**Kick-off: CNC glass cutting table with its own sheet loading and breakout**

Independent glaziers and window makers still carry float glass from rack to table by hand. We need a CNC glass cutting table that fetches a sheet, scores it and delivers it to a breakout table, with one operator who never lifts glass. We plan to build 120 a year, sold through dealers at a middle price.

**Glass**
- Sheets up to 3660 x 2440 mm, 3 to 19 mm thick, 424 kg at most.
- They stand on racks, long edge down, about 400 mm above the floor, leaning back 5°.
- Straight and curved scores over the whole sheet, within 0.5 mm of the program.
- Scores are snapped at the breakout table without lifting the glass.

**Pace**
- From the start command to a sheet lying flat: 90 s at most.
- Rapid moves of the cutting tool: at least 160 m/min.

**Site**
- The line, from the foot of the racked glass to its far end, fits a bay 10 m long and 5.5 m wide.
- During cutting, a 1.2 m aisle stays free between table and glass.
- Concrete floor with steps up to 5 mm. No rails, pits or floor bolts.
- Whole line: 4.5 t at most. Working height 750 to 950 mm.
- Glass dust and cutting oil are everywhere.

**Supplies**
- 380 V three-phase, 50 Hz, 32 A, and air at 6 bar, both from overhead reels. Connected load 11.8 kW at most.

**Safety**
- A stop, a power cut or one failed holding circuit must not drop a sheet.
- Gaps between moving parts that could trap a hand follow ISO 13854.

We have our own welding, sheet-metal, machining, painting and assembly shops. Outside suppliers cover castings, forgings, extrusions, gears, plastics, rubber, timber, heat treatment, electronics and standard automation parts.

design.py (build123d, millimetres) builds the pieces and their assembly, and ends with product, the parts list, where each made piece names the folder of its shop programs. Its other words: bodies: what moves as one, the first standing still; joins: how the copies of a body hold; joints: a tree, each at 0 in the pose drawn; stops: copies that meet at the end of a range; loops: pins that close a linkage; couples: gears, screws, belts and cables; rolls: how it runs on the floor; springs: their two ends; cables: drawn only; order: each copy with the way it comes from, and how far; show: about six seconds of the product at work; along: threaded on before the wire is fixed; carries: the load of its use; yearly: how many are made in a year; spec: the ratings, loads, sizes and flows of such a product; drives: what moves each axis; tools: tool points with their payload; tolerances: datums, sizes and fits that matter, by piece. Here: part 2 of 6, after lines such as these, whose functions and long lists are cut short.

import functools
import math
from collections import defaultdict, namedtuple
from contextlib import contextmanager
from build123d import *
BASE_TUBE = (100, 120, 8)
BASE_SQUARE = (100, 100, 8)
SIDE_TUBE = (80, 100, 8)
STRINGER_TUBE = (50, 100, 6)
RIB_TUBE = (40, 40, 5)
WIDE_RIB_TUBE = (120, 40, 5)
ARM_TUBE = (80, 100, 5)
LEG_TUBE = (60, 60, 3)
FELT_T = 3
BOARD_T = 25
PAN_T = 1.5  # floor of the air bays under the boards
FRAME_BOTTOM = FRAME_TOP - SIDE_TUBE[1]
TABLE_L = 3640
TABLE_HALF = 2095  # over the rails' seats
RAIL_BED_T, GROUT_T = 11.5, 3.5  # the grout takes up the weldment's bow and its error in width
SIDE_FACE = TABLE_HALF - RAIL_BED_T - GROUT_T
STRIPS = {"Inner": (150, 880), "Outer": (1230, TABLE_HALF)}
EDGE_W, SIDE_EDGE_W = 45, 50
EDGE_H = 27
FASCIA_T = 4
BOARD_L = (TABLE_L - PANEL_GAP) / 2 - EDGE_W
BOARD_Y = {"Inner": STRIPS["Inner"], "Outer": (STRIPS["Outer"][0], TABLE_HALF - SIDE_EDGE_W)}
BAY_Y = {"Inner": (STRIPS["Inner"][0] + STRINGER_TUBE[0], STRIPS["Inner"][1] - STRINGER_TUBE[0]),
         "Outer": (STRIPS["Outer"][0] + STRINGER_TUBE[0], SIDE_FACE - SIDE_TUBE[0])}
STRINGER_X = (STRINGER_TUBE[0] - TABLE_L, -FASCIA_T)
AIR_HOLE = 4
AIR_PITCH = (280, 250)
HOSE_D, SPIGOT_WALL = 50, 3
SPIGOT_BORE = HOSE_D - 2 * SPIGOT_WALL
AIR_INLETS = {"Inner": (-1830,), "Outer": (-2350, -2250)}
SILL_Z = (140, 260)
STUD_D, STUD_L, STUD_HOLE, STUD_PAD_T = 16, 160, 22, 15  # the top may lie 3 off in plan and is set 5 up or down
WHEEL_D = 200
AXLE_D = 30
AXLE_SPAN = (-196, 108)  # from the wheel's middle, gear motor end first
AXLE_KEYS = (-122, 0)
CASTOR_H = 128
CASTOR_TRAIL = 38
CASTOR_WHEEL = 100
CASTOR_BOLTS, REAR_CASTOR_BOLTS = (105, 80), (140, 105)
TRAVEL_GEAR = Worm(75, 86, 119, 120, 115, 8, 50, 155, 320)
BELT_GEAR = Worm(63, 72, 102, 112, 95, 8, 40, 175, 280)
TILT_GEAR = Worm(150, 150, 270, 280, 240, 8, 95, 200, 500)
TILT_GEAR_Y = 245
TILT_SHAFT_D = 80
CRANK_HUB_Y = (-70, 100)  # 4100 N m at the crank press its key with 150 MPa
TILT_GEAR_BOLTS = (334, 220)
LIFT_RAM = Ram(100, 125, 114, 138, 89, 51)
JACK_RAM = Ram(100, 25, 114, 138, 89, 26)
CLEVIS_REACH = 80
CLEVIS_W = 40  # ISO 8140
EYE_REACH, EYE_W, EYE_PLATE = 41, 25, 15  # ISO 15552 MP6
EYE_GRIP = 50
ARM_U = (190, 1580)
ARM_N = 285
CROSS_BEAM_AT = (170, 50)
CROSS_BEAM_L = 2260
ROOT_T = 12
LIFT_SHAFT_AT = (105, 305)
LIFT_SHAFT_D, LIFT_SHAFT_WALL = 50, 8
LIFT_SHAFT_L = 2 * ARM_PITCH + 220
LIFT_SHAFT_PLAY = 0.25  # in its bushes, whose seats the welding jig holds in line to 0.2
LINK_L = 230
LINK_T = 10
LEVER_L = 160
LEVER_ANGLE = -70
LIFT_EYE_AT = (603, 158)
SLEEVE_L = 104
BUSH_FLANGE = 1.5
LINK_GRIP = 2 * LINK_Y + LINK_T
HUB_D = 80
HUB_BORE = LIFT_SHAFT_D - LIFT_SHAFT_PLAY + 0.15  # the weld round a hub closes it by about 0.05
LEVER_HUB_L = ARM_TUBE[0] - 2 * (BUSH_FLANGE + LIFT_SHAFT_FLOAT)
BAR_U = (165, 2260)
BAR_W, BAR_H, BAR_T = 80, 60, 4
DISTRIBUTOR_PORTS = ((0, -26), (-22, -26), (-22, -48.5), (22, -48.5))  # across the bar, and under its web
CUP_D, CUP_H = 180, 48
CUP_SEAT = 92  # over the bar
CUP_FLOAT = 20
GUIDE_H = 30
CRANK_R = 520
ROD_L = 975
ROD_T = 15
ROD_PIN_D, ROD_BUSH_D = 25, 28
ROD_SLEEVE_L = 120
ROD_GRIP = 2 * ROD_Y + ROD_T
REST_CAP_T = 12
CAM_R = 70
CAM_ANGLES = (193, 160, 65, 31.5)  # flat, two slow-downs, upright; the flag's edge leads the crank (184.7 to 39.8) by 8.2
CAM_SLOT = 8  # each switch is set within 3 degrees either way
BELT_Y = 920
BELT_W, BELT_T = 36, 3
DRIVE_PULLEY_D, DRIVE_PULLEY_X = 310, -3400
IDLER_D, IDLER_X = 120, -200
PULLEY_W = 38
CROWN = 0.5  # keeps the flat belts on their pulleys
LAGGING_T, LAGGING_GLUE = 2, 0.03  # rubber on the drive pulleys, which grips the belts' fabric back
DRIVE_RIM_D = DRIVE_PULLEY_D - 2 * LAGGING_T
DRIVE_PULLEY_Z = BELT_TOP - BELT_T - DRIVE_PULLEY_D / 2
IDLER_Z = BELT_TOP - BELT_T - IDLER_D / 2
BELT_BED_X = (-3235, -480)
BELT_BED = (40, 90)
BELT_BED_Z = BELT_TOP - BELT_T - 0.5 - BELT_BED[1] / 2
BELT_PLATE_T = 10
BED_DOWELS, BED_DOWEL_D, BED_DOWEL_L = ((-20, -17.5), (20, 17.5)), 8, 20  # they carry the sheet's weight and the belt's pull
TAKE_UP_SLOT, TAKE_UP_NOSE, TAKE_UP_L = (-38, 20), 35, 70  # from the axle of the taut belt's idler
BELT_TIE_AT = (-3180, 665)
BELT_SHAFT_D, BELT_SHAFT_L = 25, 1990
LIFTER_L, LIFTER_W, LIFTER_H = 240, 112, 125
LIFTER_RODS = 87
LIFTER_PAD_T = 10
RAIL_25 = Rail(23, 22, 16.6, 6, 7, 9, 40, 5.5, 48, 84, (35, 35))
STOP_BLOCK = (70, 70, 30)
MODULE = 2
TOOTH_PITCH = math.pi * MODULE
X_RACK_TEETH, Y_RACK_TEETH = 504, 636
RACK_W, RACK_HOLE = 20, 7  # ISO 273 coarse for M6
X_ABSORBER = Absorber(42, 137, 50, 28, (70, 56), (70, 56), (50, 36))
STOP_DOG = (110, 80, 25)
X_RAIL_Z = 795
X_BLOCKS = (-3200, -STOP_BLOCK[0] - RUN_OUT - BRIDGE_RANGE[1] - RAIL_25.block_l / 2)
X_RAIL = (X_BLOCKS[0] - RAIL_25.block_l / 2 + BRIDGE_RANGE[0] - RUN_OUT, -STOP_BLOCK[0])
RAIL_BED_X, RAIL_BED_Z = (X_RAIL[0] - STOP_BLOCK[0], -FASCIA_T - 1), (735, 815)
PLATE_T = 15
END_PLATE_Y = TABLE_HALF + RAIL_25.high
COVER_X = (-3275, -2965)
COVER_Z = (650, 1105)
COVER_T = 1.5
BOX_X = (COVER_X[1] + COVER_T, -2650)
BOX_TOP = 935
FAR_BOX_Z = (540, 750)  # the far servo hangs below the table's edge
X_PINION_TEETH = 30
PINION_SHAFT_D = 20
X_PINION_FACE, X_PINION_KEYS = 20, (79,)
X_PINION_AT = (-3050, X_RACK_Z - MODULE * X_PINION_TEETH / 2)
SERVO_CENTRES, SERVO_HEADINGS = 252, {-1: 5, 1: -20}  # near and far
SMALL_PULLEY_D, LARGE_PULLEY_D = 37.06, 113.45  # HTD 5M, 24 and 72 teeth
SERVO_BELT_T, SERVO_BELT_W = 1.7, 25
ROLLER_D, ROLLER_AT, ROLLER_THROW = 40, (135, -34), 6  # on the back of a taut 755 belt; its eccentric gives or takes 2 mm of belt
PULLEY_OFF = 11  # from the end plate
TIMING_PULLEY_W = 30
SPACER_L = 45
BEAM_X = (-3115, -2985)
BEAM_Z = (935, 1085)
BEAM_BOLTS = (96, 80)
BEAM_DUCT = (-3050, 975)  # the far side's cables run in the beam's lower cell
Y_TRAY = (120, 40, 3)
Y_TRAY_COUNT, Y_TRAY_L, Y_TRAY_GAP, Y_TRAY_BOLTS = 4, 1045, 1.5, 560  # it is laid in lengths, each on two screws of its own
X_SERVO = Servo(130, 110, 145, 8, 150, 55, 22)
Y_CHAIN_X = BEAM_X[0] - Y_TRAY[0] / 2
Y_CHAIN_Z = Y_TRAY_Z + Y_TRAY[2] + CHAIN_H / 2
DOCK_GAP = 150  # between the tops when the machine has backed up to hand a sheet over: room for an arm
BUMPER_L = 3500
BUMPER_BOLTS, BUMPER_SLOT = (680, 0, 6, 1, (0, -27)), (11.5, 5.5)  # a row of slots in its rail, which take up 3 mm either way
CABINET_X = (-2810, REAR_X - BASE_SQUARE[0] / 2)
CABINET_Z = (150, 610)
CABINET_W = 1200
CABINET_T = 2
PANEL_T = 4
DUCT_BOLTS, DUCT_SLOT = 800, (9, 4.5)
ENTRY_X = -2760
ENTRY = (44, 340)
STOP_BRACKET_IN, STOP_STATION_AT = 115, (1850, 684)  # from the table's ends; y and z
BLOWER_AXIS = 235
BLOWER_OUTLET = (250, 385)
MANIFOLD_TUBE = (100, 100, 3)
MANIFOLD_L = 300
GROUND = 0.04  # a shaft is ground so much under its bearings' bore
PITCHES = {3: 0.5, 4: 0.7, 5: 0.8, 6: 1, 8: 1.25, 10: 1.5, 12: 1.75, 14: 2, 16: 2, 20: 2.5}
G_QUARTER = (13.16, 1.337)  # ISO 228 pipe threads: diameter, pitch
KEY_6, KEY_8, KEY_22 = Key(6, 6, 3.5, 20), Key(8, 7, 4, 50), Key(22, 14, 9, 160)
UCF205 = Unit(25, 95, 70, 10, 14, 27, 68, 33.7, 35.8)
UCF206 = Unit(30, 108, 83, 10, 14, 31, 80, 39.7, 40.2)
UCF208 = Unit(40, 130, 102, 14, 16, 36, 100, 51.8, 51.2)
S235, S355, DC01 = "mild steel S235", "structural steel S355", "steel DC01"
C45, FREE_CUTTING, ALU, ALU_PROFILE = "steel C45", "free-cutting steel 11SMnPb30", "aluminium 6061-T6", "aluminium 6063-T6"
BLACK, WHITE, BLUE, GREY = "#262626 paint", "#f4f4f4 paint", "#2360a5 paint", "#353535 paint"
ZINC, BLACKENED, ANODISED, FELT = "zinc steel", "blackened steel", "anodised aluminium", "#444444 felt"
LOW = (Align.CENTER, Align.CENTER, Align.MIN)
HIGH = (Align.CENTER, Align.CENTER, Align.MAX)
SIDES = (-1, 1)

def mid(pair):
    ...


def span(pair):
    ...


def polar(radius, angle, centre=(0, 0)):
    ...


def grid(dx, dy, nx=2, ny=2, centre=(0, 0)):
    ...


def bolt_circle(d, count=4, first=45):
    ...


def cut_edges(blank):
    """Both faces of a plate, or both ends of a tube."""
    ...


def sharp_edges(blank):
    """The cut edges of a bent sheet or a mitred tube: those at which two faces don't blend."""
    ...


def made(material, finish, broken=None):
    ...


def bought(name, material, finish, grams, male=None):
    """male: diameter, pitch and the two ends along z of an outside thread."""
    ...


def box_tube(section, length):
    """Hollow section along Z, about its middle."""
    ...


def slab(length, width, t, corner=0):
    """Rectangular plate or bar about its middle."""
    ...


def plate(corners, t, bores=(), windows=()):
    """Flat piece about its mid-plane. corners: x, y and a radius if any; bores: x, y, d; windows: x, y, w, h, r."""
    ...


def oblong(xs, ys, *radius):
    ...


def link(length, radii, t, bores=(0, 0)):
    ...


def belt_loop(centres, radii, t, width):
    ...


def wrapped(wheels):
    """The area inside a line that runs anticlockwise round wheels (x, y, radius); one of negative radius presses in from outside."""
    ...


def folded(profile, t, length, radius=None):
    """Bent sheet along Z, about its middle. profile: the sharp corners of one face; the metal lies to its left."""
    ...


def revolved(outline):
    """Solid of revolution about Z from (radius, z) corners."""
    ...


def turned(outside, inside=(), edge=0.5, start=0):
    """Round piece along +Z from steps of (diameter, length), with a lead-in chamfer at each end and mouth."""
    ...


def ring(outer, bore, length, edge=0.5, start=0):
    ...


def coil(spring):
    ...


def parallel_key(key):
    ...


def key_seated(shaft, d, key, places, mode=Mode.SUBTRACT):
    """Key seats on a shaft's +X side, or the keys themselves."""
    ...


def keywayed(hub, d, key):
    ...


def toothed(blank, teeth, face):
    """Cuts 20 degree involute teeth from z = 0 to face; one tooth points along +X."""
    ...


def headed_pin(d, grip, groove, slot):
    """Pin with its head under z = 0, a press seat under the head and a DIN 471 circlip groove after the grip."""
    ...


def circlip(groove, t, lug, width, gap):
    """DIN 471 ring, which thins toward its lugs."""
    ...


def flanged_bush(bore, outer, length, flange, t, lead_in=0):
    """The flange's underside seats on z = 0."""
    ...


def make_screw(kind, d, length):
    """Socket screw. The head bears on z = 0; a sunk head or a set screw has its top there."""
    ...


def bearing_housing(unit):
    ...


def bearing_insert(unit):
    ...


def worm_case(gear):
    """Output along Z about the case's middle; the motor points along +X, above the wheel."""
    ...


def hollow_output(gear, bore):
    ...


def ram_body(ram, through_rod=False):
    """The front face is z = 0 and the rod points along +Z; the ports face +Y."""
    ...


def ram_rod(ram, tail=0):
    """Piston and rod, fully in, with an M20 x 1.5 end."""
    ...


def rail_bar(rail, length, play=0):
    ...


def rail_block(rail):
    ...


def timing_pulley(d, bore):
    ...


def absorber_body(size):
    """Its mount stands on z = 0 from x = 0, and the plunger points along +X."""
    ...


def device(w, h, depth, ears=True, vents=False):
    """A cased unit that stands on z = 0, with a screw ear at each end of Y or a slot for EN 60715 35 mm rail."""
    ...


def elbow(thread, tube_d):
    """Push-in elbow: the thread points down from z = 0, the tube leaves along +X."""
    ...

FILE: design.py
@bought("rubber buffer 50 x 30, M10 stud", "rubber", "black rubber", 110, male=(10, 1.5, 0, -12))
def make_rest_buffer():
    return turned([(10, 12), (50, 30)], start=-12)


TRAVEL_MOTOR = "worm gear motor size 75, 60:1, 0.75 kW 380 V, with brake, hollow shaft 30"


@bought(TRAVEL_MOTOR, "aluminium", BLUE, 23200)
def make_travel_motor():
    case = worm_case(TRAVEL_GEAR)
    with BuildPart() as motor:
        add(case)
        with Locations([(*point, s * TRAVEL_GEAR.width / 2) for s in SIDES for point in bolt_circle(TRAVEL_GEAR.circle, 8, 22.5)]):
            Cylinder(3.4, 24, mode=Mode.SUBTRACT)  # a ring of mounting holes in each boss
    return motor.part


@bought(TRAVEL_MOTOR, "steel", BLUE, 1290)
def make_travel_output():
    return hollow_output(TRAVEL_GEAR, AXLE_D)


@bought("polyurethane drive wheel 200 x 70 on cast iron, bore 30 with keyway, 1400 kg", "cast iron", "dark grey rubber", 7500)
def make_drive_wheel():
    half = [(32, 8), (75, 8), (80, 35), (WHEEL_D / 2 - 3, 35), (WHEEL_D / 2, 32)]
    hub = [(30, -40), (AXLE_D / 2, -40), (AXLE_D / 2, 48), (30, 48)]  # longer on the set screw's side
    return keywayed(revolved(half + [(r, -z) for r, z in half[::-1]] + hub), AXLE_D, KEY_8)


@bought("parallel key DIN6885 A 8 x 7 x 50, steel C45", "steel C45", "bright steel", 21)
def make_shaft_key():
    return parallel_key(KEY_8)


@made(C45, "bright steel")
def make_axle():
    return key_seated(turned([(AXLE_D - GROUND, span(AXLE_SPAN))], edge=1, start=AXLE_SPAN[0]), AXLE_D, KEY_8, AXLE_KEYS)


@bought("flange bearing UCF206, shaft 30", "cast iron", BLACK, 900)
def make_axle_bearing():
    return bearing_housing(UCF206)


@bought("flange bearing UCF206, shaft 30", "bearing steel", "bright steel", 150)
def make_axle_bearing_ring():
    return bearing_insert(UCF206)


def castor_plate(bolts):
    with BuildPart() as top:
        with BuildSketch():
            RectangleRounded(bolts[0] + 30, bolts[1] + 30, 10)
        extrude(amount=-6)
        Cylinder(32, 16, align=HIGH)
    return top.part


def castor_fork(tread):
    axle = (-CASTOR_TRAIL, CASTOR_WHEEL / 2 - CASTOR_H)
    with BuildPart() as fork:
        with BuildSketch(Plane.XZ):
            Polygon((-45, -16), (axle[0] - 15, axle[1]), (axle[0] + 11, axle[1] - 10), (36, -24), (36, -16), align=None)
            with Locations(axle):
                Circle(16)
        extrude(amount=tread / 2 + 7, both=True)
        with Locations((0, 0, -22)):
            Box(200, tread + 2, 100, align=HIGH, mode=Mode.SUBTRACT)
        with Locations(Location((axle[0], 0, axle[1]), (90, 0, 0))):
            Cylinder(7.5, tread + 16)
    return fork.part


def castor_wheel(tread):
    w, r = tread / 2, CASTOR_WHEEL / 2
    half = [(7.55, w + 0.8), (18, w + 0.8), (20, w - 7), (38, w - 7), (40, w), (r - 4, w), (r, w - 4)]
    return revolved(half + [(x, -z) for x, z in half[::-1]])


CASTOR = "heavy-duty swivel castor 100 x 50 nylon, plate 135 x 110, 900 kg"
REAR_CASTOR = "heavy-duty swivel castor 100 x 80 cast nylon, plate 170 x 135, 1500 kg"


@bought(CASTOR, "steel", ZINC, 920)
def make_castor_plate():
    return castor_plate(CASTOR_BOLTS)


@bought(CASTOR, "steel", ZINC, 680)
def make_castor_fork():
    return castor_fork(50)


@bought(CASTOR, "PA6", "#b9b9b9 plastic", 420)
def make_castor_wheel():
    return castor_wheel(50)


@bought(REAR_CASTOR, "steel", ZINC, 1320)
def make_rear_castor_plate():
    return castor_plate(REAR_CASTOR_BOLTS)


@bought(REAR_CASTOR, "steel", ZINC, 850)
def make_rear_castor_fork():
    return castor_fork(80)


@bought(REAR_CASTOR, "PA6", "#b9b9b9 plastic", 680)
def make_rear_castor_wheel():
    return castor_wheel(80)


JACK = "through-rod air cylinder 100 x 25, 4418 N at 6 bar"


@bought(JACK, "aluminium", "#c4c4c4 paint", 3300)
def make_jack_cylinder():
    return ram_body(JACK_RAM, through_rod=True)


@bought(JACK, "steel", "chrome", 1900, male=(20, 1.5, JACK_RAM.shoulder, JACK_RAM.shoulder + 18))
def make_jack_rod():
    return ram_rod(JACK_RAM, tail=215)


@made(FREE_CUTTING, ZINC)
def make_jack_foot():
    return turned([(90, 12), (40, 8)], edge=1)


# ---------------------------------------------------------------- air plant and cabinet

@bought("centrifugal blower 1.5 kW 380 V with shut-off flap and inlet guard", "steel", BLUE, 42000)
def make_blower():
    """Stands on z = 0 under its motor; the shaft lies along Y and the outlet faces +X."""
    reach, high = BLOWER_OUTLET
    with BuildPart() as blower:
        with BuildSketch(Plane.XZ.offset(105)):  # volute
            with Locations((0, BLOWER_AXIS)):
                Circle(205)
            with Locations((reach / 2, high)):
                Rectangle(reach, 104)
        extrude(amount=110)
        with Locations((reach - 5, -160, high)):
            Box(10, 156, 156)
        with Locations(Location((0, 25, BLOWER_AXIS), (90, 0, 0))):
            Cylinder(88, 260)
        with Locations((0, 30, BLOWER_AXIS + 100)):
            Box(90, 90, 50)
        Box(150, 190, BLOWER_AXIS - 40, align=LOW)
        Box(260, 200, 8, align=LOW)
        with Locations(Location((0, -175, BLOWER_AXIS), (90, 0, 0))):  # inlet
            Cylinder(70, 80, mode=Mode.SUBTRACT)
        with Locations((reach - 60, -160, high)):
            Box(120, 92, 92, mode=Mode.SUBTRACT)
    return blower.part


@made(S235, BLACK)
def make_manifold():
    return box_tube(MANIFOLD_TUBE, MANIFOLD_L)


@made(S235, BLACK)
def make_manifold_flange():
    return plate(oblong((-78, 78), (-78, 78), 8), 6, windows=[(0, 0, 92, 92, 4)])


@made(S235, BLACK)
def make_manifold_cap():
    return slab(*MANIFOLD_TUBE, 6)


@made(S235, BLACK)
def make_hose_spigot():
    return ring(HOSE_D, SPIGOT_BORE, 40, edge=0)


@bought("hose end cuff 50 with worm-drive clip", "PVC", "#3a3a3a plastic", 45)
def make_hose_cuff():
    sleeve = turned([(HOSE_D + 6, 8), (HOSE_D + 8, 12), (HOSE_D + 6, 20)], [(HOSE_D, 30), (HOSE_D + 3, 10)], 0, 10)
    with BuildPart() as cuff:
        add(sleeve)
        with Locations((0, HOSE_D / 2 + 7, 24)):
            Box(22, 10, 12)
    return cuff.part


@bought("air coupling plug DN 10 on a wall block, for 12 mm hose", "brass", "nickel", 320)
def make_air_plug():
    """The plug points along +X."""
    block = device(30, 30, 36)
    with BuildPart() as plug:
        add(block)
        with Locations(Location((0, 0, 18), (0, 90, 0))):
            Cylinder(8, 50, align=LOW)
            Cylinder(5, 100, mode=Mode.SUBTRACT)
    return plug.part


@bought("soft-start and dump valve 3/2 G1/2, 24 V, exhausts without current, with spool monitor and a tap ahead of it", "aluminium", ANODISED, 900)
def make_dump_valve():
    return device(60, 80, 100)


@bought("magnetic cylinder switch 24 V PNP", "PA6", "black plastic", 4)
def make_cylinder_switch():
    with BuildPart() as switch:
        Box(30, 10, 6, align=LOW)
    return switch.part


@bought("three-circuit vacuum unit 24 V: three 5 l chambers, each with its ejector, check valve, suck and blow-off valves and vacuum switch", "steel", "grey paint", 14000)
def make_vacuum_unit():
    with BuildPart() as tank:
        with Locations(Location((0, 0, 135), (0, 90, 0))):
            Cylinder(105, 480)
        fillet(tank.edges().filter_by(GeomType.CIRCLE), 60)
        with GridLocations(280, 0, 2, 1):
            Box(40, 280, 6, align=LOW)
            Box(6, 150, 80, align=LOW)
        with Locations((0, 0, 230)), GridLocations(0, 24, 1, 3):
            Box(160, 22, 70, align=LOW)
    return tank.part


@bought("valve island, six 5/2 solenoid valves 24 V with pilot checks, G1/4", "aluminium", ANODISED, 2600)
def make_valve_island():
    with BuildPart() as island:
        Box(110, 232, 3, align=LOW)
        Box(110, 200, 35, align=LOW)
        with GridLocations(0, 30, 1, 6):
            Box(140, 26, 70, align=LOW)
    return island.part


@bought("air service unit G1/2: lockable shut-off, filter regulator and mist separator, 10 bar", "aluminium", BLACK, 1900)
def make_air_service_unit():
    """Hangs from z = 0."""
    with BuildPart() as unit:
        Box(250, 60, 4, align=HIGH)
        Box(190, 70, 85, align=HIGH)
        with GridLocations(75, 0, 2, 1):
            Cylinder(20, 215, align=HIGH)
            Cylinder(6, 232, align=HIGH)
    return unit.part


@made(DC01, GREY, sharp_edges)
def make_cabinet_shell():
    deep, high = span(CABINET_X), span(CABINET_Z)
    return folded([(deep, high - 25), (deep, high), (0, high), (0, 0), (deep, 0), (deep, 25)], CABINET_T, CABINET_W)


@made(DC01, GREY, cut_edges)
def make_cabinet_side():
    deep, high = span(CABINET_X), span(CABINET_Z)
    vents = [(x, y, 90, 9, 3) for x, y in grid(0, 13, 1, 7, (110, high - 110))]
    return plate(oblong((0, deep), (0, high), 4.5), CABINET_T, windows=[(CABINET_X[1] - ENTRY_X, high / 2, *ENTRY, 4), *vents])


@made(DC01, GREY, cut_edges)
def make_cabinet_door():
    """Both fans blow in, and the warm air leaves by these slots."""
    w, h = CABINET_W / 2, span(CABINET_Z) / 2 - 4
    return plate(oblong((-w, w), (-h, h), 5), CABINET_T, windows=[(x, y, 160, 6, 2.5) for x, y in grid(180, 14, 4, 6, (0, 150))])


@made("galvanised steel DX51D", "galvanised steel", cut_edges)
def make_mounting_plate():
    return slab(CABINET_W - 60, span(CABINET_Z) - 60, PANEL_T, 5)


@bought("cable entry frame with brush seal and strain relief bar, 44 x 340", "PA6", "black plastic", 220)
def make_cable_entry():
    return plate(oblong((-36, 36), (-195, 195), 6), 8, windows=[(0, 0, ENTRY[0] - 4, ENTRY[1] - 4, 4)])


@bought("filter fan 120 mm 24 V 5 W", "PA6", "black plastic", 350)
def make_cabinet_fan():
    return plate(oblong((-60, 60), (-60, 60), 6), 25, windows=[(x, y, 90, 9, 3) for x, y in grid(0, 13, 1, 7)])


@bought("AC servo amplifier 380 V 1 kW, 3.5 A, 11 A peak, with braking resistor, brake output and safe torque off", "PC", "#dcd8cc plastic", 2200)
def make_servo_amplifier():
    return device(70, 160, 180, vents=True)


@bought("frequency inverter 380 V 2.2 kW, 5.5 A, with brake output", "PC", "dark grey plastic", 1600)
def make_tilt_inverter():
    return device(90, 160, 150, vents=True)


@bought("frequency inverter 380 V 1.1 kW, 3.1 A, with brake output", "PC", "dark grey plastic", 1400)
def make_inverter():
    return device(90, 160, 150, vents=True)


@bought("power supply 380 V to 24 V 10 A 240 W", "aluminium", ANODISED, 1100)
def make_power_supply():
    return device(65, 160, 125, vents=True)


def top_hat_rail(length):
    with BuildPart() as rail:
        with BuildSketch(Plane.YZ):
            half = [(13.5, 0), (13.5, 6.5), (17.5, 6.5), (17.5, 7.5), (12.5, 7.5), (12.5, 1)]
            Polygon(half + [(-y, z) for y, z in half[::-1]], align=None)
        extrude(amount=length / 2, both=True)
    return rail.part


@bought("top-hat rail EN 60715 35 x 7.5, 1000 long", "steel", ZINC, 330)
def make_din_rail():
    return top_hat_rail(1000)


@bought("top-hat rail EN 60715 35 x 7.5, 180 long", "steel", ZINC, 60)
def make_short_din_rail():
    return top_hat_rail(180)


@bought("slotted wiring duct 40 x 60, 1100 long", "PVC", "grey plastic", 450)
def make_wiring_duct():
    with BuildPart() as duct:
        Box(1100, 40, 60, align=LOW)
        with Locations((0, 0, 2)):
            Box(1100, 36, 60, align=LOW, mode=Mode.SUBTRACT)
        with Locations((0, 0, 15)), GridLocations(50, 0, 21, 1):
            Box(14, 40, 60, align=LOW, mode=Mode.SUBTRACT)
        with BuildSketch(), GridLocations(DUCT_BOLTS, 0, 2, 1):
            SlotOverall(*DUCT_SLOT)
        extrude(amount=2, mode=Mode.SUBTRACT)
    return duct.part


@bought("enclosed main switch 3-pole 380 V 32 A, padlockable, with two cable glands", "PC", "grey plastic", 520)
def make_main_switch():
    case = device(100, 100, 80)
    with BuildPart() as switch:
        add(case)
        with Locations((0, 0, 80)):
            Cylinder(32, 10, align=LOW)
            Box(56, 14, 30, align=LOW)
        with Locations([Location((-50, 25 * s, 40), (0, -90, 0)) for s in SIDES]):
            Cylinder(17, 25, align=LOW)
            Cylinder(10, 25, align=LOW, mode=Mode.SUBTRACT)
    return switch.part


@bought("circuit breaker 3-pole 380 V 16 A", "PA6", "white plastic", 360)
def make_branch_breaker():
    return device(53, 85, 75, ears=False)


@bought("circuit breaker 4-pole 380 V 32 A with residual-current block, type B, 30 mA", "PA6", "white plastic", 900)
def make_circuit_breaker():
    return device(125, 85, 75, ears=False)


@bought("contactor 3-pole 380 V 32 A with overload relay, coil 24 V", "PA6", "dark grey plastic", 550)
def make_contactor():
    return device(55, 90, 100, ears=False)


@bought("two-channel safety relay 24 V with instant and 0.5 s delayed contacts", "PA6", "yellow plastic", 220)
def make_safety_relay():
    return device(23, 100, 115, ears=False)


@bought("motion PLC 24 V, 4 axes, 32 inputs, 32 outputs, 2 analogue inputs 4 to 20 mA, 1 analogue output 0 to 10 V", "PC", "dark grey plastic", 900)
def make_motion_controller():
    return device(200, 95, 85, ears=False, vents=True)


@bought("radio remote receiver 24 V, 8 channels", "ABS", "orange plastic", 350)
def make_radio_receiver():
    return device(70, 90, 60, ears=False)


@bought("terminal row, 24 ways 4 mm2 with earth terminals", "PA6", "grey plastic", 300)
def make_terminal_row():
    return device(150, 55, 45, ears=False)


@bought("steel spacer 16 x 8.4 x 4", "steel", ZINC, 4.5)
def make_panel_spacer():
    return ring(16, 8.4, 4, 0)


@bought("toothed lock washer for M5, 10 x 5.3 x 0.5", "spring steel", ZINC, 0.22)
def make_lock_washer():
    return ring(10, 5.3, 0.5, 0)


@bought("earthing lug for 6 mm2 wire", "copper", "tin", 1.5)
def make_earth_lug():
    return link(16, (6, 4), 1)


@bought("wall-mounted inlet plug IEC 60309, 5 pole, 380 V 32 A", "PA6", "red plastic", 520)
def make_mains_plug():
    """The pins' shroud points along +X."""
    case = device(90, 100, 86)
    with BuildPart() as inlet:
        add(case)
        with Locations(Location((75, 0, 52), (0, 90, 0))):
            Cylinder(31.5, 30, align=HIGH)
            Cylinder(28.5, 45, align=HIGH, mode=Mode.SUBTRACT)
    return inlet.part


LINK_CONNECTOR = "modular industrial connector with locking lever: 4 x 380 V 16 A, 17 signal contacts and an 8 mm air module"
LINK_AXIS, LINK_TAIL = 30, 140


@bought(LINK_CONNECTOR, "aluminium", "grey paint", 420)
def make_link_socket():
    return device(90, 60, 2 * LINK_AXIS)


@bought(LINK_CONNECTOR, "aluminium", "grey paint", 330)
def make_link_plug():
    """On the socket's +X end."""
    with BuildPart() as hood:
        with Locations(Location((45, 0, LINK_AXIS), (0, 90, 0))):
            Box(46, 54, 70, align=LOW)
            fillet(hood.edges().filter_by(Axis.X), 6)
            Cylinder(17, LINK_TAIL - 45, align=LOW)
    return hood.part


# ---------------------------------------------------------------- loader

TILT_MOTOR = "worm and planetary gear motor 1000:1, 2.2 kW 380 V, with brake, 8000 N m"
TILT_TAIL_Y = TILT_GEAR_Y + TILT_GEAR.width / 2 + SPACER_L - 20


@bought(TILT_MOTOR, "cast iron", BLUE, 175000)
def make_tilt_motor():
    case = worm_case(TILT_GEAR)
    with BuildPart() as footed:
        add(case)
        with Locations((0, 12.5 - TILT_GEAR.half)):
            Box(TILT_GEAR_BOLTS[0] + 40, 25, TILT_GEAR.width - 6)
    return footed.part


@bought(TILT_MOTOR, "steel", "bright steel", 22000)
def make_tilt_output():
    shaft = turned([(TILT_SHAFT_D - 0.02, span(CRANK_HUB_Y) - 2), (TILT_GEAR.hub, TILT_TAIL_Y - CRANK_HUB_Y[1])], edge=1, start=CRANK_HUB_Y[0] + 2)
    return key_seated(shaft, TILT_SHAFT_D, KEY_22, [mid(CRANK_HUB_Y)], Mode.ADD)


@made(S355, BLACK, cut_edges)
def make_crank():
    return link(CRANK_R, (90, 48), 20, (130.3, 50.3))


@made(S355, BLACK)
def make_crank_hub():
    return keywayed(ring(130, TILT_SHAFT_D, span(CRANK_HUB_Y), 1, CRANK_HUB_Y[0]), TILT_SHAFT_D, KEY_22)


@made(S235, ZINC)
def make_crank_washer():
    return turned([(105, 15)], edge=0, start=-7.5)


@made(S235, ZINC)
def make_tilt_flag():
    return link(CAM_R, (40, 10), 4)


@made(S235, ZINC)
def make_sensor_plate():
    blank = slab(200, 200, 5, 15)
    with BuildPart() as carrier:
        add(blank)
        with BuildSketch(), Locations([Location((*polar(CAM_R, 180 - angle), 0), (0, 0, 90 - angle)) for angle in CAM_ANGLES]):
            SlotCenterToCenter(CAM_SLOT, 12.5)
        extrude(amount=5, both=True, mode=Mode.SUBTRACT)
    return carrier.part


@bought("inductive proximity switch M12 x 1, 24 V PNP, 4 mm", "brass", "nickel", 30, male=(12, 1, 0, -19))
def make_proximity_switch():
    return turned([(12, 19), (19, 4), (12, 25)], start=-19)


@made(S355, BLACK, cut_edges)
def make_push_rod():
    return link(ROD_L, (36, 36), ROD_T)


@made(S355, BLACK)
def make_rod_sleeve():
    return ring(50, ROD_BUSH_D, ROD_SLEEVE_L, start=-ROD_SLEEVE_L / 2)


@made(C45, BLACKENED)
def make_rod_pin():
    return headed_pin(ROD_PIN_D, ROD_GRIP, 23.9, 1.3)


@bought("flanged composite bush 25 x 28 x 21.5, flange 35", "bronze", "tin-plated steel", 24)
def make_rod_bush():
    return flanged_bush(ROD_PIN_D, ROD_BUSH_D, 21.5, 35, BUSH_FLANGE)


@bought("shaft circlip DIN 471 25 x 1.2, groove 23.9 x 1.3", "spring steel", BLACKENED, 1.8)
def make_rod_circlip():
    return circlip(23.9, 1.2, 4.4, 3, 4.2)


@made(S355, BLACK, cut_edges)
def make_cross_beam():
    return box_tube(BASE_SQUARE, CROSS_BEAM_L)


BEAM_WINDOW = (*CROSS_BEAM_AT, BASE_SQUARE[0] + 0.3, BASE_SQUARE[1] + 0.3, 2 * BASE_SQUARE[2])
LEVER_PIN_AT = polar(LEVER_L, LEVER_ANGLE, LIFT_SHAFT_AT)
LIFT_BUSH_SEAT = (*LIFT_SHAFT_AT, 55)
JIG_HOLES = [(95, 215), (235, 205)]  # for the boring fixture and the welding jig


@made(S355, BLACK, cut_edges)
def make_root_plate():
    """Joins an arm to the cross beam and bears the lift shaft; the clevis pin goes in by the round window."""
    corners = [(92, -24, 20), (248, -24, 20), (272, 248, 20), (470, 248, 6), (470, 322, 6), (190, 322, 20), (150, 352, 20), (55, 352, 45), (55, 200, 60)]
    return plate(corners, ROOT_T, [LIFT_BUSH_SEAT, (*LEVER_PIN_AT, 44)], [BEAM_WINDOW])


@made(S355, BLACK)
def make_pivot_ear():
    return plate([(-52, -52, 48), (60, -52, 40), (120, -22, 40), (244, -22, 20), (244, 124, 20), (100, 124, 30), (-52, 42, 48)], 20,
        [(0, 0, 70.3)], [BEAM_WINDOW])


@made(S355, BLACK)
def make_pivot_hub():
    return ring(70, UCF208.bore, BASE_TUBE[0] - 2, 1, 1 - BASE_TUBE[0] / 2)


@made(C45, BLACKENED)
def make_pivot_pin():
    return turned([(UCF208.bore - GROUND, 236)], edge=1, start=-118)


@bought("flange bearing UCF208, shaft 40", "cast iron", "#22302a paint", 1620)
def make_pivot_bearing():
    return bearing_housing(UCF208)


@bought("flange bearing UCF208, shaft 40", "bearing steel", BLACKENED, 280)
def make_pivot_bearing_ring():
    return bearing_insert(UCF208)


@made(S355, BLACK)
def make_outer_arm():
    return box_tube(ARM_TUBE, span(ARM_U))


@made(S355, BLACK)
def make_middle_arm():
    return box_tube(ARM_TUBE, span(ARM_U))


@made(S235, BLACK)
def make_arm_cap():
    return slab(*ARM_TUBE[:2], 4, 2 * ARM_TUBE[2])


@made(S235, BLACK)
def make_cylinder_lug():
    high = ARM_N - ARM_TUBE[1] / 2 - LIFT_EYE_AT[1]
    return plate([(-20, -26, 18), (28, -26, 24), (70, high), (-20, high)], 12)


@made(S235, BLACK)
def make_link_sleeve():
    return ring(35, 23, SLEEVE_L, start=-SLEEVE_L / 2)


@bought("flanged composite bush 20 x 23 x 21.5, flange 30", "bronze", "tin-plated steel", 20)
def make_link_bush():
    return flanged_bush(20, 23, 21.5, 30, BUSH_FLANGE)


@made(C45, BLACKENED)
def make_link_pin():
    return headed_pin(20, LINK_GRIP, 19, 1.3)


@made(C45, BLACKENED)
def make_clevis_pin():
    return headed_pin(20, CLEVIS_W, 19, 1.3)


@made(C45, BLACKENED)
def make_eye_pin():
    return headed_pin(20, EYE_GRIP, 19, 1.3)


@bought("shaft circlip DIN 471 20 x 1.2, groove 19 x 1.3", "spring steel", BLACKENED, 1.3)
def make_link_circlip():
    return circlip(19, 1.2, 4, 2.6, 3.6)


@made(S355, BLACK, cut_edges)
def make_lift_shaft():
    """It goes through its bushes and hubs bare, as ground. Only its free lengths are painted, once it is pinned in place."""
    return ring(LIFT_SHAFT_D - LIFT_SHAFT_PLAY, LIFT_SHAFT_D - 2 * LIFT_SHAFT_WALL, LIFT_SHAFT_L, 0, -LIFT_SHAFT_L / 2)


@bought("ribbed plug for 50 x 8 round tube", "HDPE", "black plastic", 12)
def make_shaft_plug():
    return revolved([(0, -2), (14, -2), (14, -14), (16, -14), (17.02, -12), (17.02, 0), (24.5, 0), (23, 4), (0, 4)])


@bought("flanged composite bush 50 x 55 x 13.5, flange 65", "bronze", "tin-plated steel", 55)
def make_shaft_bush():
    return flanged_bush(LIFT_SHAFT_D, LIFT_BUSH_SEAT[2], ROOT_T + BUSH_FLANGE, 65, BUSH_FLANGE, 0.7)


@made(S235, BLACK, cut_edges)
def make_lower_link():
    return link(LINK_L, (55, 36), LINK_T, (HUB_D + 0.3, 0))


@made(S235, BLACK)
def make_link_hub():
    return ring(HUB_D, HUB_BORE, 45, 1)


@made(S235, BLACK)
def make_upper_link():
    return link(LINK_L, (36, 30), LINK_T)


@made(S235, BLACK)
def make_lift_lever():
    with BuildPart() as lever:
        with BuildSketch() as outline:
            Circle(56)
            with Locations((LEVER_L / 2, 0)):
                SlotCenterToCenter(LEVER_L, 46)
            fillet(outline.vertices().filter_by_position(Axis.X, 40, 54), 20)
            Circle(HUB_D / 2 + 0.15, mode=Mode.SUBTRACT)
        extrude(amount=7.5, both=True)
    return lever.part


@made(S235, BLACK)
def make_lever_hub():
    return ring(HUB_D, HUB_BORE, LEVER_HUB_L, 1, -LEVER_HUB_L / 2)


@bought("slotted spring pin ISO 8752 12 x 80, heavy duty", "spring steel", BLACKENED, 42)
def make_hub_pin():
    return ring(12, 7.5, 80, start=-40)


LIFT_CYLINDER = "ISO 15552 air cylinder 100 x 125 with flow controls, 4712 N at 6 bar"


@bought(LIFT_CYLINDER, "aluminium", ANODISED, 3900)
def make_lift_cylinder():
    return ram_body(LIFT_RAM)


@bought(LIFT_CYLINDER, "steel", "chrome", 1480, male=(20, 1.5, LIFT_RAM.shoulder, LIFT_RAM.shoulder + 38))
def make_lift_rod():
    return ram_rod(LIFT_RAM)


@bought("rod clevis ISO 8140 M20 x 1.5, pin 20", "steel", ZINC, 600)
def make_rod_clevis():
    """About its pin, which lies along X; the rod comes from -Z."""
    with BuildPart() as clevis:
        with Locations((0, 0, 25)):
            Box(CLEVIS_W, 40, 75, align=HIGH)
        chamfer(clevis.edges().filter_by(Axis.X).group_by(Axis.Z)[-1], 10)
        Cylinder(17, CLEVIS_REACH, align=HIGH)
        Box(20, 40, 80, mode=Mode.SUBTRACT)
        Cylinder(10, CLEVIS_W, rotation=(0, 90, 0), mode=Mode.SUBTRACT)
    return clevis.part


@bought("rear eye MP6 for an ISO 15552 cylinder 100, pin 20", "aluminium", ANODISED, 640)
def make_rear_eye():
    """About its pin, which lies along X; the cylinder stands toward +Z."""
    with BuildPart() as eye:
        with Locations((0, 0, EYE_REACH)):
            Box(LIFT_RAM.width, LIFT_RAM.width, EYE_PLATE, align=HIGH)
        fillet(eye.edges().filter_by(Axis.Z), 9)
        Box(EYE_W, 40, EYE_REACH, align=LOW)
        Cylinder(20, EYE_W, rotation=(0, 90, 0))
        Cylinder(10, EYE_W, rotation=(0, 90, 0), mode=Mode.SUBTRACT)
    return eye.part


def cup_bar():
    """A channel, open underneath, that hides the stems' heads and the vacuum tubes."""
    return folded([(BAR_W / 2, -BAR_H / 2), (BAR_W / 2, BAR_H / 2), (-BAR_W / 2, BAR_H / 2), (-BAR_W / 2, -BAR_H / 2)], BAR_T, span(BAR_U))


@made(S235, WHITE, sharp_edges)
def make_outer_cup_bar():
    return cup_bar()


@made(S235, WHITE, sharp_edges)
def make_middle_cup_bar():
    return cup_bar()


@made(S235, WHITE)
def make_bar_cap():
    return plate([(-BAR_W / 2, -BAR_H / 2), (BAR_W / 2, -BAR_H / 2), (BAR_W / 2, BAR_H / 2, 9), (-BAR_W / 2, BAR_H / 2, 9)], BAR_T)


@made(ALU, "black anodised aluminium")
def make_stem_guide():
    """Its spigot sits in the bar; the neck centres the spring and stops the cup."""
    neck = CUP_SEAT - CUP_FLOAT - GUIDE_H
    return turned([(27.8, 8), (58, 8), (34, GUIDE_H - 8), (24, neck)], [(20, 8 + GUIDE_H + neck)], start=-8)


@made(FREE_CUTTING, BLACKENED)
def make_cup_stem():
    return turned([(26, 8), (19.85, CUP_SEAT + 8)], [(11.8, CUP_SEAT + 16)], start=-16)


CUP_SPRING = {"wire": 2.2, "outer": 30, "active_coils": 7, "free_length": 80, "fitted_length": CUP_SEAT - GUIDE_H}


@made("spring steel", BLACKENED)
def make_cup_spring():
    return coil(CUP_SPRING)


@bought("vacuum suction cup 180 mm, red silicone on an aluminium back, G1/4 male, 1500 N", "aluminium", "#d01818 rubber", 620, male=(*G_QUARTER, 0, -10))
def make_suction_cup():
    r = CUP_D / 2
    back = [(4, -10), (G_QUARTER[0] / 2, -10), (G_QUARTER[0] / 2, 0), (18, 0), (20, 10), (r - 26, 16), (r - 20, 20), (r - 19, 32), (r, CUP_H - 3), (r, CUP_H)]
    face = [(r - 5, CUP_H), (r - 26, 38), (48, 38), (46, 41), (42, 41), (40, 38), (22, 38), (20, 41), (14, 41), (12, 36), (4, 36)]
    return revolved(back + face)


@bought("push-in elbow G1/4 for 8 mm tube, with a flow check that shuts when its cup is uncovered", "brass", "nickel", 25, male=(*G_QUARTER, 0, -7))
def make_vacuum_elbow():
    return elbow(G_QUARTER[0], 8)


@bought("vacuum distributor block, one inlet and four outlets for 8 mm tube", "aluminium", ANODISED, 240)
def make_vacuum_distributor():
    """Hangs from z = 0; the outlets face +X."""
    with BuildPart() as block:
        Box(30, 58, 54, align=HIGH)
        with Locations([(15, y, z) for y, z in DISTRIBUTOR_PORTS] + [(-15, *DISTRIBUTOR_PORTS[1])]):
            Cylinder(4, 20, rotation=(0, 90, 0), mode=Mode.SUBTRACT)
    return block.part


@bought("feeler limit switch M12 x 1 with sprung plunger, 24 V", "steel", BLACKENED, 120, male=(12, 1, 0, -20))
def make_feeler():
    return turned([(12, 20), (22, 6), (16, 64), (8, 48), (20, CUP_SEAT + CUP_H - 118)], edge=2, start=-20)


# ---------------------------------------------------------------- belts

def belt_bed():
    """Grooved profile under the belt's top run."""
    w, h = BELT_BED
    with BuildPart() as bed:
        with BuildSketch():
            Rectangle(w, h)
            with GridLocations(0, h / 2 - 2, 1, 2):
                Rectangle(w - 18, h / 2 - 7, mode=Mode.SUBTRACT)
            with GridLocations(w, 35, 2, 3):
                Rectangle(4, 7, mode=Mode.SUBTRACT)
        extrude(amount=span(BELT_BED_X) / 2, both=True)
    return bed.part


@made(ALU_PROFILE, ANODISED)
def make_near_belt_bed():
    return belt_bed()


@made(ALU_PROFILE, ANODISED)
def make_far_belt_bed():
    return belt_bed()


@bought("flange bearing UCF205, shaft 25", "cast iron", BLACK, 690)
def make_belt_bearing():
    return bearing_housing(UCF205)


@bought("flange bearing UCF205, shaft 25", "bearing steel", "bright steel", 110)
def make_belt_bearing_ring():
    return bearing_insert(UCF205)


@made(S235, WHITE, cut_edges)
def make_head_plate():
    """About the belt shaft."""
    return plate([(-55, -55, 15), (270, -55, 15), (350, 70, 15), (350, 150, 8), (170, 150, 15), (-55, 55, 15)], BELT_PLATE_T, [(0, 0, 42)])


@made(S235, WHITE)
def make_belt_tie():
    return box_tube(LEG_TUBE, 2 * BELT_Y + BELT_BED[0])


@made(S235, WHITE)
def make_torque_plate():
    reach = BELT_TIE_AT[0] - LEG_TUBE[0] / 2 - DRIVE_PULLEY_X
    return plate([(-55, -55, 15), (60, -55), (reach, -48), (reach, -2), (55, 55, 15), (-55, 55, 15)], 8, [(0, 0, 46)])


@made(ALU, ANODISED, cut_edges)
def make_tension_plate():
    """One of the two cheeks of an idler's fork, about the axle, which slides in its slot."""
    corners = [(-400, -30, 5), (-285, -30, 5), (-270, -24), (TAKE_UP_NOSE, -24, 12), (TAKE_UP_NOSE, 24, 12), (-270, 24), (-285, 58, 5), (-400, 58, 5)]
    return plate(corners, BELT_PLATE_T, windows=[(mid(TAKE_UP_SLOT), 0, span(TAKE_UP_SLOT), 20.2, 3)])

@bought("socket cap screw M6 x 70, 8.8, threaded to the head", "steel", BLACKENED, 16, male=(6, 1, 0, -TAKE_UP_L))
def make_take_up_screw():
    """One in each end of the axle: together they tension the belt, singly they track it."""
    return make_screw("Cap", 6, TAKE_UP_L)


@made(S235, WHITE, sharp_edges)
def make_belt_leg():
    high = BELT_BED_Z + 35 - SILL_Z[1] - LIFTER_PAD_T - LIFTER_H
    return folded([(-45, 0), (BELT_BED[0] / 2 + 8, 0), (BELT_BED[0] / 2 + 8, high)], 8, 120)


@bought("slotted spring pin ISO 8752 8 x 20, heavy duty", "spring steel", BLACKENED, 4.8)
def make_bed_dowel():
    return ring(BED_DOWEL_D, 5, BED_DOWEL_L, start=-BED_DOWEL_L)


LIFTER = "guided compact air cylinder 100 x 12 with meter-out flow controls, foot flange, 4712 N at 6 bar"


@bought(LIFTER, "aluminium", ANODISED, 6200)
def make_lifter_cylinder():
    with BuildPart() as body:
        Box(LIFTER_L + 44, LIFTER_W, 11, align=LOW)
        Box(LIFTER_L, LIFTER_W, LIFTER_H - 16, align=LOW)
        with Locations((0, 0, 12)), GridLocations(LIFTER_RODS, 0, 3, 1):
            Cylinder(15.05, LIFTER_H, align=LOW, mode=Mode.SUBTRACT)
    return body.part


@bought(LIFTER, "steel", "bright steel", 5000)
def make_lifter_table():
    with BuildPart() as table:
        with Locations((0, 0, LIFTER_H)):
            Box(LIFTER_L, LIFTER_W, 16, align=HIGH)
            with GridLocations(LIFTER_RODS, 0, 3, 1):
                Cylinder(15, LIFTER_H - 13, align=HIGH)
    return table.part


@made(C45, "bright steel")
def make_belt_shaft():
    return turned([(BELT_SHAFT_D - GROUND, BELT_SHAFT_L)], edge=0, start=-BELT_SHAFT_L / 2)


def crowned_rim(d):
    half = [(d / 2, PULLEY_W / 4), (d / 2 - CROWN, PULLEY_W / 2 - 1), (d / 2 - CROWN - 1, PULLEY_W / 2)]
    return [(r, -z) for r, z in half[::-1]] + half


@made(ALU, "aluminium")
def make_drive_pulley():
    r, face, end = BELT_SHAFT_D / 2, PULLEY_W / 2, PULLEY_W / 2 + 19
    return revolved([*crowned_rim(DRIVE_RIM_D), (25, face), (25, end - 1), (24, end), (r + 1, end), (r, end - 1), (r, 1 - face), (r + 1, -face)])


@bought("pulley lagging strip 36 x 2, NBR 60 Shore A, 968 long, cold-bonded", "rubber NBR", "black rubber", 85)
def make_pulley_lagging():
    outside, inside = (crowned_rim(d)[1:-1] for d in (DRIVE_PULLEY_D, DRIVE_RIM_D + 2 * LAGGING_GLUE))
    return revolved([*outside, *inside[::-1]])


@made(ALU, "aluminium")
def make_idler():
    seat, face = 41.98 / 2, PULLEY_W / 2
    return revolved([*crowned_rim(IDLER_D), (seat + 1, face), (seat, face - 1), (seat, 7 - face), (18, 7 - face), (18, 1 - face), (19, -face)])


@made(FREE_CUTTING, BLACKENED)
def make_idler_axle():
    return turned([(19.98, 46), (25, 8), (19.98, 14)], start=-34)


@made(FREE_CUTTING, BLACKENED)
def make_idler_spacer():
    return ring(25, 20.2, 8, 0.3)


@bought("BEARING 6004", "bearing steel", "bright steel", 45)
def make_bearing_outer():
    return ring(42, 27.1, 12, 0.3)


@bought("BEARING 6004", "bearing steel", "bright steel", 24)
def make_bearing_inner():
    return ring(27, 20, 12, 0)


BELT_MOTOR = "worm gear motor size 63, 30:1, 1.1 kW 380 V, hollow shaft 25"


@bought(BELT_MOTOR, "aluminium", BLUE, 18000)
def make_belt_motor():
    return worm_case(BELT_GEAR)


@bought(BELT_MOTOR, "steel", "bright steel", 730)
def make_belt_output():
    return hollow_output(BELT_GEAR, BELT_SHAFT_D)


@bought("polyurethane flat belt 36 x 3 with polyester plies and fabric back, 20 N/mm at 1%, 7050 long, spliced in place", "TPU", "#a9b8a0 rubber", 900)
def make_conveyor_belt():
    """As fitted, stretched by 0.6%."""
    return belt_loop(math.dist((DRIVE_PULLEY_X, DRIVE_PULLEY_Z), (IDLER_X, IDLER_Z)), (DRIVE_PULLEY_D / 2, IDLER_D / 2), BELT_T, BELT_W)


# ---------------------------------------------------------------- cutting top

@made(S235, WHITE)
def make_near_side_member():
    return box_tube(SIDE_TUBE, span(STRINGER_X))


@made(S235, WHITE)
def make_far_side_member():
    return box_tube(SIDE_TUBE, span(STRINGER_X))


@made(S235, WHITE)
def make_stringer():
    return box_tube(STRINGER_TUBE, span(STRINGER_X))


@made(S235, WHITE, cut_edges)
def make_rear_member():
    return box_tube(STRINGER_TUBE, 2 * TABLE_HALF)


@made(S235, WHITE)
def make_inner_rib():
    return box_tube(RIB_TUBE, span(BAY_Y["Inner"]))


@made(S235, WHITE)
def make_outer_rib():
    return box_tube(RIB_TUBE, span(BAY_Y["Outer"]))


@made(S235, WHITE)
def make_inner_wide_rib():
    return box_tube(WIDE_RIB_TUBE, span(BAY_Y["Inner"]))


@made(S235, WHITE)
def make_outer_wide_rib():
    return box_tube(WIDE_RIB_TUBE, span(BAY_Y["Outer"]))


def air_pan(length, width, inlets):
    return plate(oblong((-length / 2, length / 2), (-width / 2, width / 2)), PAN_T, [(x, y, SPIGOT_BORE) for x, y in inlets])


@made(DC01, WHITE)
def make_inner_pan():
    return air_pan(span(STRINGER_X), span(BAY_Y["Inner"]), [(x - mid(STRINGER_X), 0) for x in AIR_INLETS["Inner"]])


@made(DC01, WHITE)
def make_outer_pan():
    return air_pan(span(STRINGER_X), span(BAY_Y["Outer"]), [(x - mid(STRINGER_X), 0) for x in AIR_INLETS["Outer"]])


@made(S235, WHITE, cut_edges)
def make_inner_fascia():
    return slab(span(STRIPS["Inner"]), SIDE_TUBE[1], FASCIA_T, 2)


@made(S235, WHITE, cut_edges)
def make_outer_fascia():
    return slab(span(STRIPS["Outer"]), SIDE_TUBE[1], FASCIA_T, 2)


@made(S235, WHITE)
def make_stud_pad():
    return slab(70, STRINGER_TUBE[0], STUD_PAD_T, 5)


@bought("threaded stud DIN 976 M16 x 160, 8.8", "steel", BLACKENED, 215, male=(STUD_D, PITCHES[STUD_D], 0, -STUD_L))
def make_levelling_stud():
    return turned([(STUD_D, STUD_L)], edge=1, start=-STUD_L)


@bought("serrated flange nut M16, 24 flats, flange 34.5", "steel", BLACKENED, 50)
def make_levelling_nut():
    with BuildPart() as nut:
        with BuildSketch():
            RegularPolygon(12, 6, major_radius=False)
        extrude(amount=STUD_D)
        Cylinder(34.5 / 2, 3, align=LOW)
    return nut.part


def rail_bed():
    """A ground flat that carries a rail and its rack. It is set true on the welded frame and grouted there"""
    return slab(span(RAIL_BED_X), span(RAIL_BED_Z), RAIL_BED_T)


@made(S235, "ground steel")
def make_near_rail_bed():
    return rail_bed()


@made(S235, "ground steel")
def make_far_rail_bed():
    return rail_bed()


@bought("steel-filled epoxy grout, poured in place", "epoxy resin", "grey plastic", 1300)
def make_grout():
    return slab(span(RAIL_BED_X), SIDE_TUBE[1] - 4 * SIDE_TUBE[2], GROUT_T)


@made(S235, WHITE)
def make_stop_dog():
    """Under the side member, in the way of a shock absorber's plunger."""
    return slab(*STOP_DOG)


@made(S235, WHITE)
def make_stop_bracket():
    """About its stop button, under a corner of the top."""
    reach, top = SIDE_FACE - 2 * SIDE_TUBE[2] - STOP_STATION_AT[0], FRAME_BOTTOM - STOP_STATION_AT[1]
    return plate([(-60, -38, 4), (70, -38, 10), (reach, top - 8), (reach, top), (-60, top, 4)], 6, [(0, 0, 12)])


DOCK_POST_L = DOCK_GAP - REST_CAP_T - 30


@made(S235, GREY)
def make_dock_post():
    return box_tube(LEG_TUBE, DOCK_POST_L)


@bought("pressure-sensitive safety bumper 3500 x 53 x 120, foam on an aluminium rail, two channels 24 V", "aluminium", "black rubber", 5200)
def make_safety_bumper():
    with BuildPart() as bumper:
        with Locations((0, 9)):
            Box(BUMPER_L, 53, 120, align=LOW)
        fillet(bumper.edges().filter_by(Axis.X).group_by(Axis.Z)[-1], 22)
        Box(BUMPER_L, 72, 3, align=LOW)
        with BuildSketch(), Locations(grid(*BUMPER_BOLTS)):
            SlotOverall(*BUMPER_SLOT)
        extrude(amount=3, mode=Mode.SUBTRACT)
    return bumper.part


@bought("laser distance sensor 50 to 2000 mm, 24 V, 4 to 20 mA and a switching output", "PC", "dark grey plastic", 90)
def make_dock_sensor():
    """Two look at the breakout table: their mean is the machine's place, their difference its skew."""
    return device(30, 40, 50)


def air_holes(length, width):
    return grid(*AIR_PITCH, int(length // AIR_PITCH[0]), round(width / AIR_PITCH[1] - 0.2))


def felt(length, width, holes=None):
    return plate(oblong((-length / 2, length / 2), (-width / 2, width / 2)), FELT_T, [(x, y, AIR_HOLE + 1) for x, y in holes or air_holes(length, width)])


@made("MDF", BLACK)
def make_inner_board():
    return slab(BOARD_L, span(BOARD_Y["Inner"]), BOARD_T)


@made("MDF", BLACK)
def make_outer_board():
    return slab(BOARD_L, span(BOARD_Y["Outer"]), BOARD_T)


@made("felt", FELT)
def make_inner_felt():
    return felt(BOARD_L, span(BOARD_Y["Inner"]))


@made("felt", FELT)
def make_outer_felt():
    return felt(BOARD_L, span(BOARD_Y["Outer"]))


@made("beech", WHITE)
def make_side_edging():
    return slab(TABLE_L, EDGE_W, EDGE_H)


@made("beech", WHITE)
def make_inner_edging():
    return slab(span(BOARD_Y["Inner"]), EDGE_W, EDGE_H)


@made("beech", WHITE)
def make_outer_edging():
    return slab(span(BOARD_Y["Outer"]), EDGE_W, EDGE_H)


X_GUIDE = "profile rail 25 with two carriages, 3260 long, 26.5 kN"


@bought(X_GUIDE, "bearing steel", "ground steel", 10600)
def make_bridge_rail():
    return rail_bar(RAIL_25, span(X_RAIL) - 7)


@bought(X_GUIDE, "bearing steel", "ground steel", 510)
def make_bridge_block():
    return rail_block(RAIL_25)


def rack(count):
    """The pitch line runs along X from the middle of a gap; the teeth point along +Y."""
    slope, root, length = math.tan(math.radians(20)), -1.25 * MODULE, count * TOOTH_PITCH
    flank = [(TOOTH_PITCH / 4 + root * slope, root), (TOOTH_PITCH / 4 + MODULE * slope, MODULE)]
    tooth = flank + [(TOOTH_PITCH - x, y) for x, y in flank[::-1]]
    teeth = [(k * TOOTH_PITCH + x, y) for k in range(count) for x, y in tooth]
    return plate([(0, MODULE - RACK_W), (0, root), *teeth, (length, root), (length, MODULE - RACK_W)], RACK_W)


@bought("gear rack module 2, 20 x 20, cut to 504 teeth", "steel C45", BLACKENED, 8800)
def make_bridge_rack():
    return rack(X_RACK_TEETH)


@bought("gear rack module 2, 20 x 20, cut to 636 teeth", "steel C45", BLACKENED, 11100)
def make_carriage_rack():
    return rack(Y_RACK_TEETH)


@made(S235, GREY)
def make_stop_block():
    return slab(*STOP_BLOCK)


@bought("emergency stop station, 40 mm mushroom, 2 NC, 24 V", "PC", "yellow plastic", 190)
def make_stop_station():
    case = device(68, 68, 55)
    with BuildPart() as station:
        add(case)
        with Locations((0, 0, 55)):
            Cylinder(11.05, 20, align=HIGH, mode=Mode.SUBTRACT)
    return station.part


@bought("emergency stop station, 40 mm mushroom, 2 NC, 24 V", "PC", "red plastic", 25)
def make_stop_mushroom():
    return turned([(22, 27), (40, 14)], edge=3, start=40)


# ---------------------------------------------------------------- bridge

def about(origin, points):
    return [(p[0] - origin[0], p[1] - origin[1], *p[2:]) for p in points]


HOUSING_SEAT = (0, 0, 52)
X_SERVO_AT = {s: polar(SERVO_CENTRES, angle, X_PINION_AT) for s, angle in SERVO_HEADINGS.items()}


def end_plate(s, bottom, nose, windows=()):
    """About the pinion's axis; its edges carry the covers."""
    corners = [(COVER_X[0], bottom), (BOX_X[1] - COVER_T, bottom), *nose, (COVER_X[1], BOX_TOP - COVER_T), (COVER_X[1], COVER_Z[1]), (COVER_X[0], COVER_Z[1])]
    bores = [HOUSING_SEAT, *about(X_PINION_AT, [(*BEAM_DUCT, 40), (*X_SERVO_AT[s], X_SERVO.d + 6)])]
    return plate(about(X_PINION_AT, corners), PLATE_T, bores, about(X_PINION_AT, windows))


@made(ALU, ANODISED, cut_edges)
def make_near_end_plate():
    front, shoulder = BOX_X[1] - COVER_T, BOX_TOP - COVER_T
    return end_plate(-1, COVER_Z[0], [(front, shoulder - 70), (front - 70, shoulder)], [(Y_CHAIN_X, Y_CHAIN_Z, 70, 36, 10)])


@made(ALU, ANODISED, cut_edges)
def make_far_end_plate():
    front, shoulder = X_BLOCKS[1] + 45, X_RAIL_Z + 40
    return end_plate(1, FAR_BOX_Z[0], [(BOX_X[1] - COVER_T, FAR_BOX_Z[1] + 28, 10), (front, shoulder, 10), (COVER_X[1] + 90, shoulder, 20)])


@made(ALU_PROFILE, "#ececec paint")
def make_beam():
    """Two-cell extrusion, its front toward -X, with a land for each rail and four bosses for the end screws."""
    w, h = span(BEAM_X), span(BEAM_Z)
    with BuildPart() as beam:
        with BuildSketch():
            Rectangle(w, h)
            with GridLocations(0, h / 2 - 5, 1, 2):
                Rectangle(w - 16, h / 2 - 11, mode=Mode.SUBTRACT)
            with GridLocations(BEAM_BOLTS[0] + 2, BEAM_BOLTS[1], 2, 2):
                Rectangle(22, 20)
            with GridLocations(w, 0, 2, 1):
                Rectangle(6, 56, mode=Mode.SUBTRACT)
        extrude(amount=END_PLATE_Y, both=True)
    return beam.part


@made(ALU_PROFILE, "#707070 paint")
def make_beam_tray():
    """All lengths are alike: each has the holes for the chain's end link."""
    w, h, wall = Y_TRAY
    with BuildPart() as tray:
        with BuildSketch():
            Rectangle(w, h, align=(Align.CENTER, Align.MIN))
            with Locations((0, wall)):
                Rectangle(w - 2 * wall, h, align=(Align.CENTER, Align.MIN), mode=Mode.SUBTRACT)
        extrude(amount=Y_TRAY_L / 2, both=True)
    return tray.part


@made(C45, BLACKENED)
def make_pinion_housing():
    return turned([(HOUSING_SEAT[2] - 0.03, PLATE_T), (80, 9), (54, 3)], [(41.98, 24), (36, 3)])


PINION_BEARING = "angular contact ball bearing 7004 B, 20 x 42 x 12"  # two stand back to back against the overhung pinion and pulleys


@bought(PINION_BEARING, "bearing steel", "bright steel", 45)
def make_pinion_bearing_outer():
    return ring(42, 27.1, 12, 0.3)


@bought(PINION_BEARING, "bearing steel", "bright steel", 24)
def make_pinion_bearing_inner():
    return ring(27, 20, 12, 0)


@made(S235, ZINC)
def make_bearing_retainer():
    return ring(80, 36, 3, 0, -1.5)


@bought("parallel key DIN6885 A 6 x 6 x 20, steel C45", "steel C45", "bright steel", 5)
def make_pinion_key():
    return parallel_key(KEY_6)


@made("alloy steel 42CrMo4", BLACKENED)
def make_bridge_pinion():
    blank = turned([(MODULE * (X_PINION_TEETH + 2), X_PINION_FACE), (25, 9), (PINION_SHAFT_D + 0.01, 23 + PULLEY_OFF + TIMING_PULLEY_W)])  # k5 for the bearings
    return key_seated(toothed(blank, X_PINION_TEETH, X_PINION_FACE), PINION_SHAFT_D, KEY_6, X_PINION_KEYS)


@made(FREE_CUTTING, BLACKENED)
def make_pulley_spacer():
    return ring(25, 20.2, PULLEY_OFF, 0.3)


@made(S235, ZINC)
def make_pulley_washer():
    return turned([(32, 3)], edge=0, start=-1.5)


@bought("timing pulley HTD 5M, 72 teeth, 25 mm belt, bore 20, keyway", "aluminium", ANODISED, 720)
def make_large_pulley():
    return timing_pulley(LARGE_PULLEY_D, PINION_SHAFT_D)


@bought("timing pulley HTD 5M, 24 teeth, 25 mm belt, bore 22, keyway", "steel", BLACKENED, 170)
def make_small_pulley():
    return timing_pulley(SMALL_PULLEY_D, X_SERVO.d)


@bought("slotted spring pin ISO 8752 8 x 50, heavy duty", "spring steel", BLACKENED, 12)
def make_pulley_pin():
    return ring(8, 5, 50, start=-25)


@bought("timing belt HTD 5M, 25 wide, 755 long, glass cord", "rubber", "black rubber", 70)
def make_servo_belt():
    back, teeth = (wrapped([(0, 0, LARGE_PULLEY_D / 2 + t), (*ROLLER_AT, t - SERVO_BELT_T - ROLLER_D / 2), (SERVO_CENTRES, 0, SMALL_PULLEY_D / 2 + t)])
                   for t in (SERVO_BELT_T, 0))
    with BuildPart() as belt:
        extrude(back, amount=SERVO_BELT_W / 2, both=True)
        extrude(teeth, amount=SERVO_BELT_W, both=True, mode=Mode.SUBTRACT)
    return belt.part


TENSION_ROLLER = "eccentric belt tension roller 40 x 28 on ball bearings, throw 6, for an M8 screw"


@bought(TENSION_ROLLER, "steel", BLACKENED, 200)
def make_roller_eccentric():
    with BuildPart() as hub:
        with BuildSketch():
            RegularPolygon(16, 6, major_radius=False)
        extrude(amount=PULLEY_OFF - 2)
        Cylinder(15, PULLEY_OFF + TIMING_PULLEY_W, align=LOW)
    return hub.part


@bought(TENSION_ROLLER, "steel", "bright steel", 115)
def make_tension_roller():
    return ring(ROLLER_D, 30.1, TIMING_PULLEY_W - 2, start=PULLEY_OFF + 1)


BRIDGE_ABSORBER = "hydraulic shock absorber 42 x 50, 500 J, in a mounting block, with end switch 24 V"  # two take the bridge's 850 J with 10 kN each
CARRIAGE_ABSORBER = "hydraulic shock absorber 25 x 25, 100 J, on a foot, with end switch 24 V"  # the carriage brings 80 J


@bought(BRIDGE_ABSORBER, "steel", BLACKENED, 1900)
def make_bridge_absorber():
    return absorber_body(X_ABSORBER)
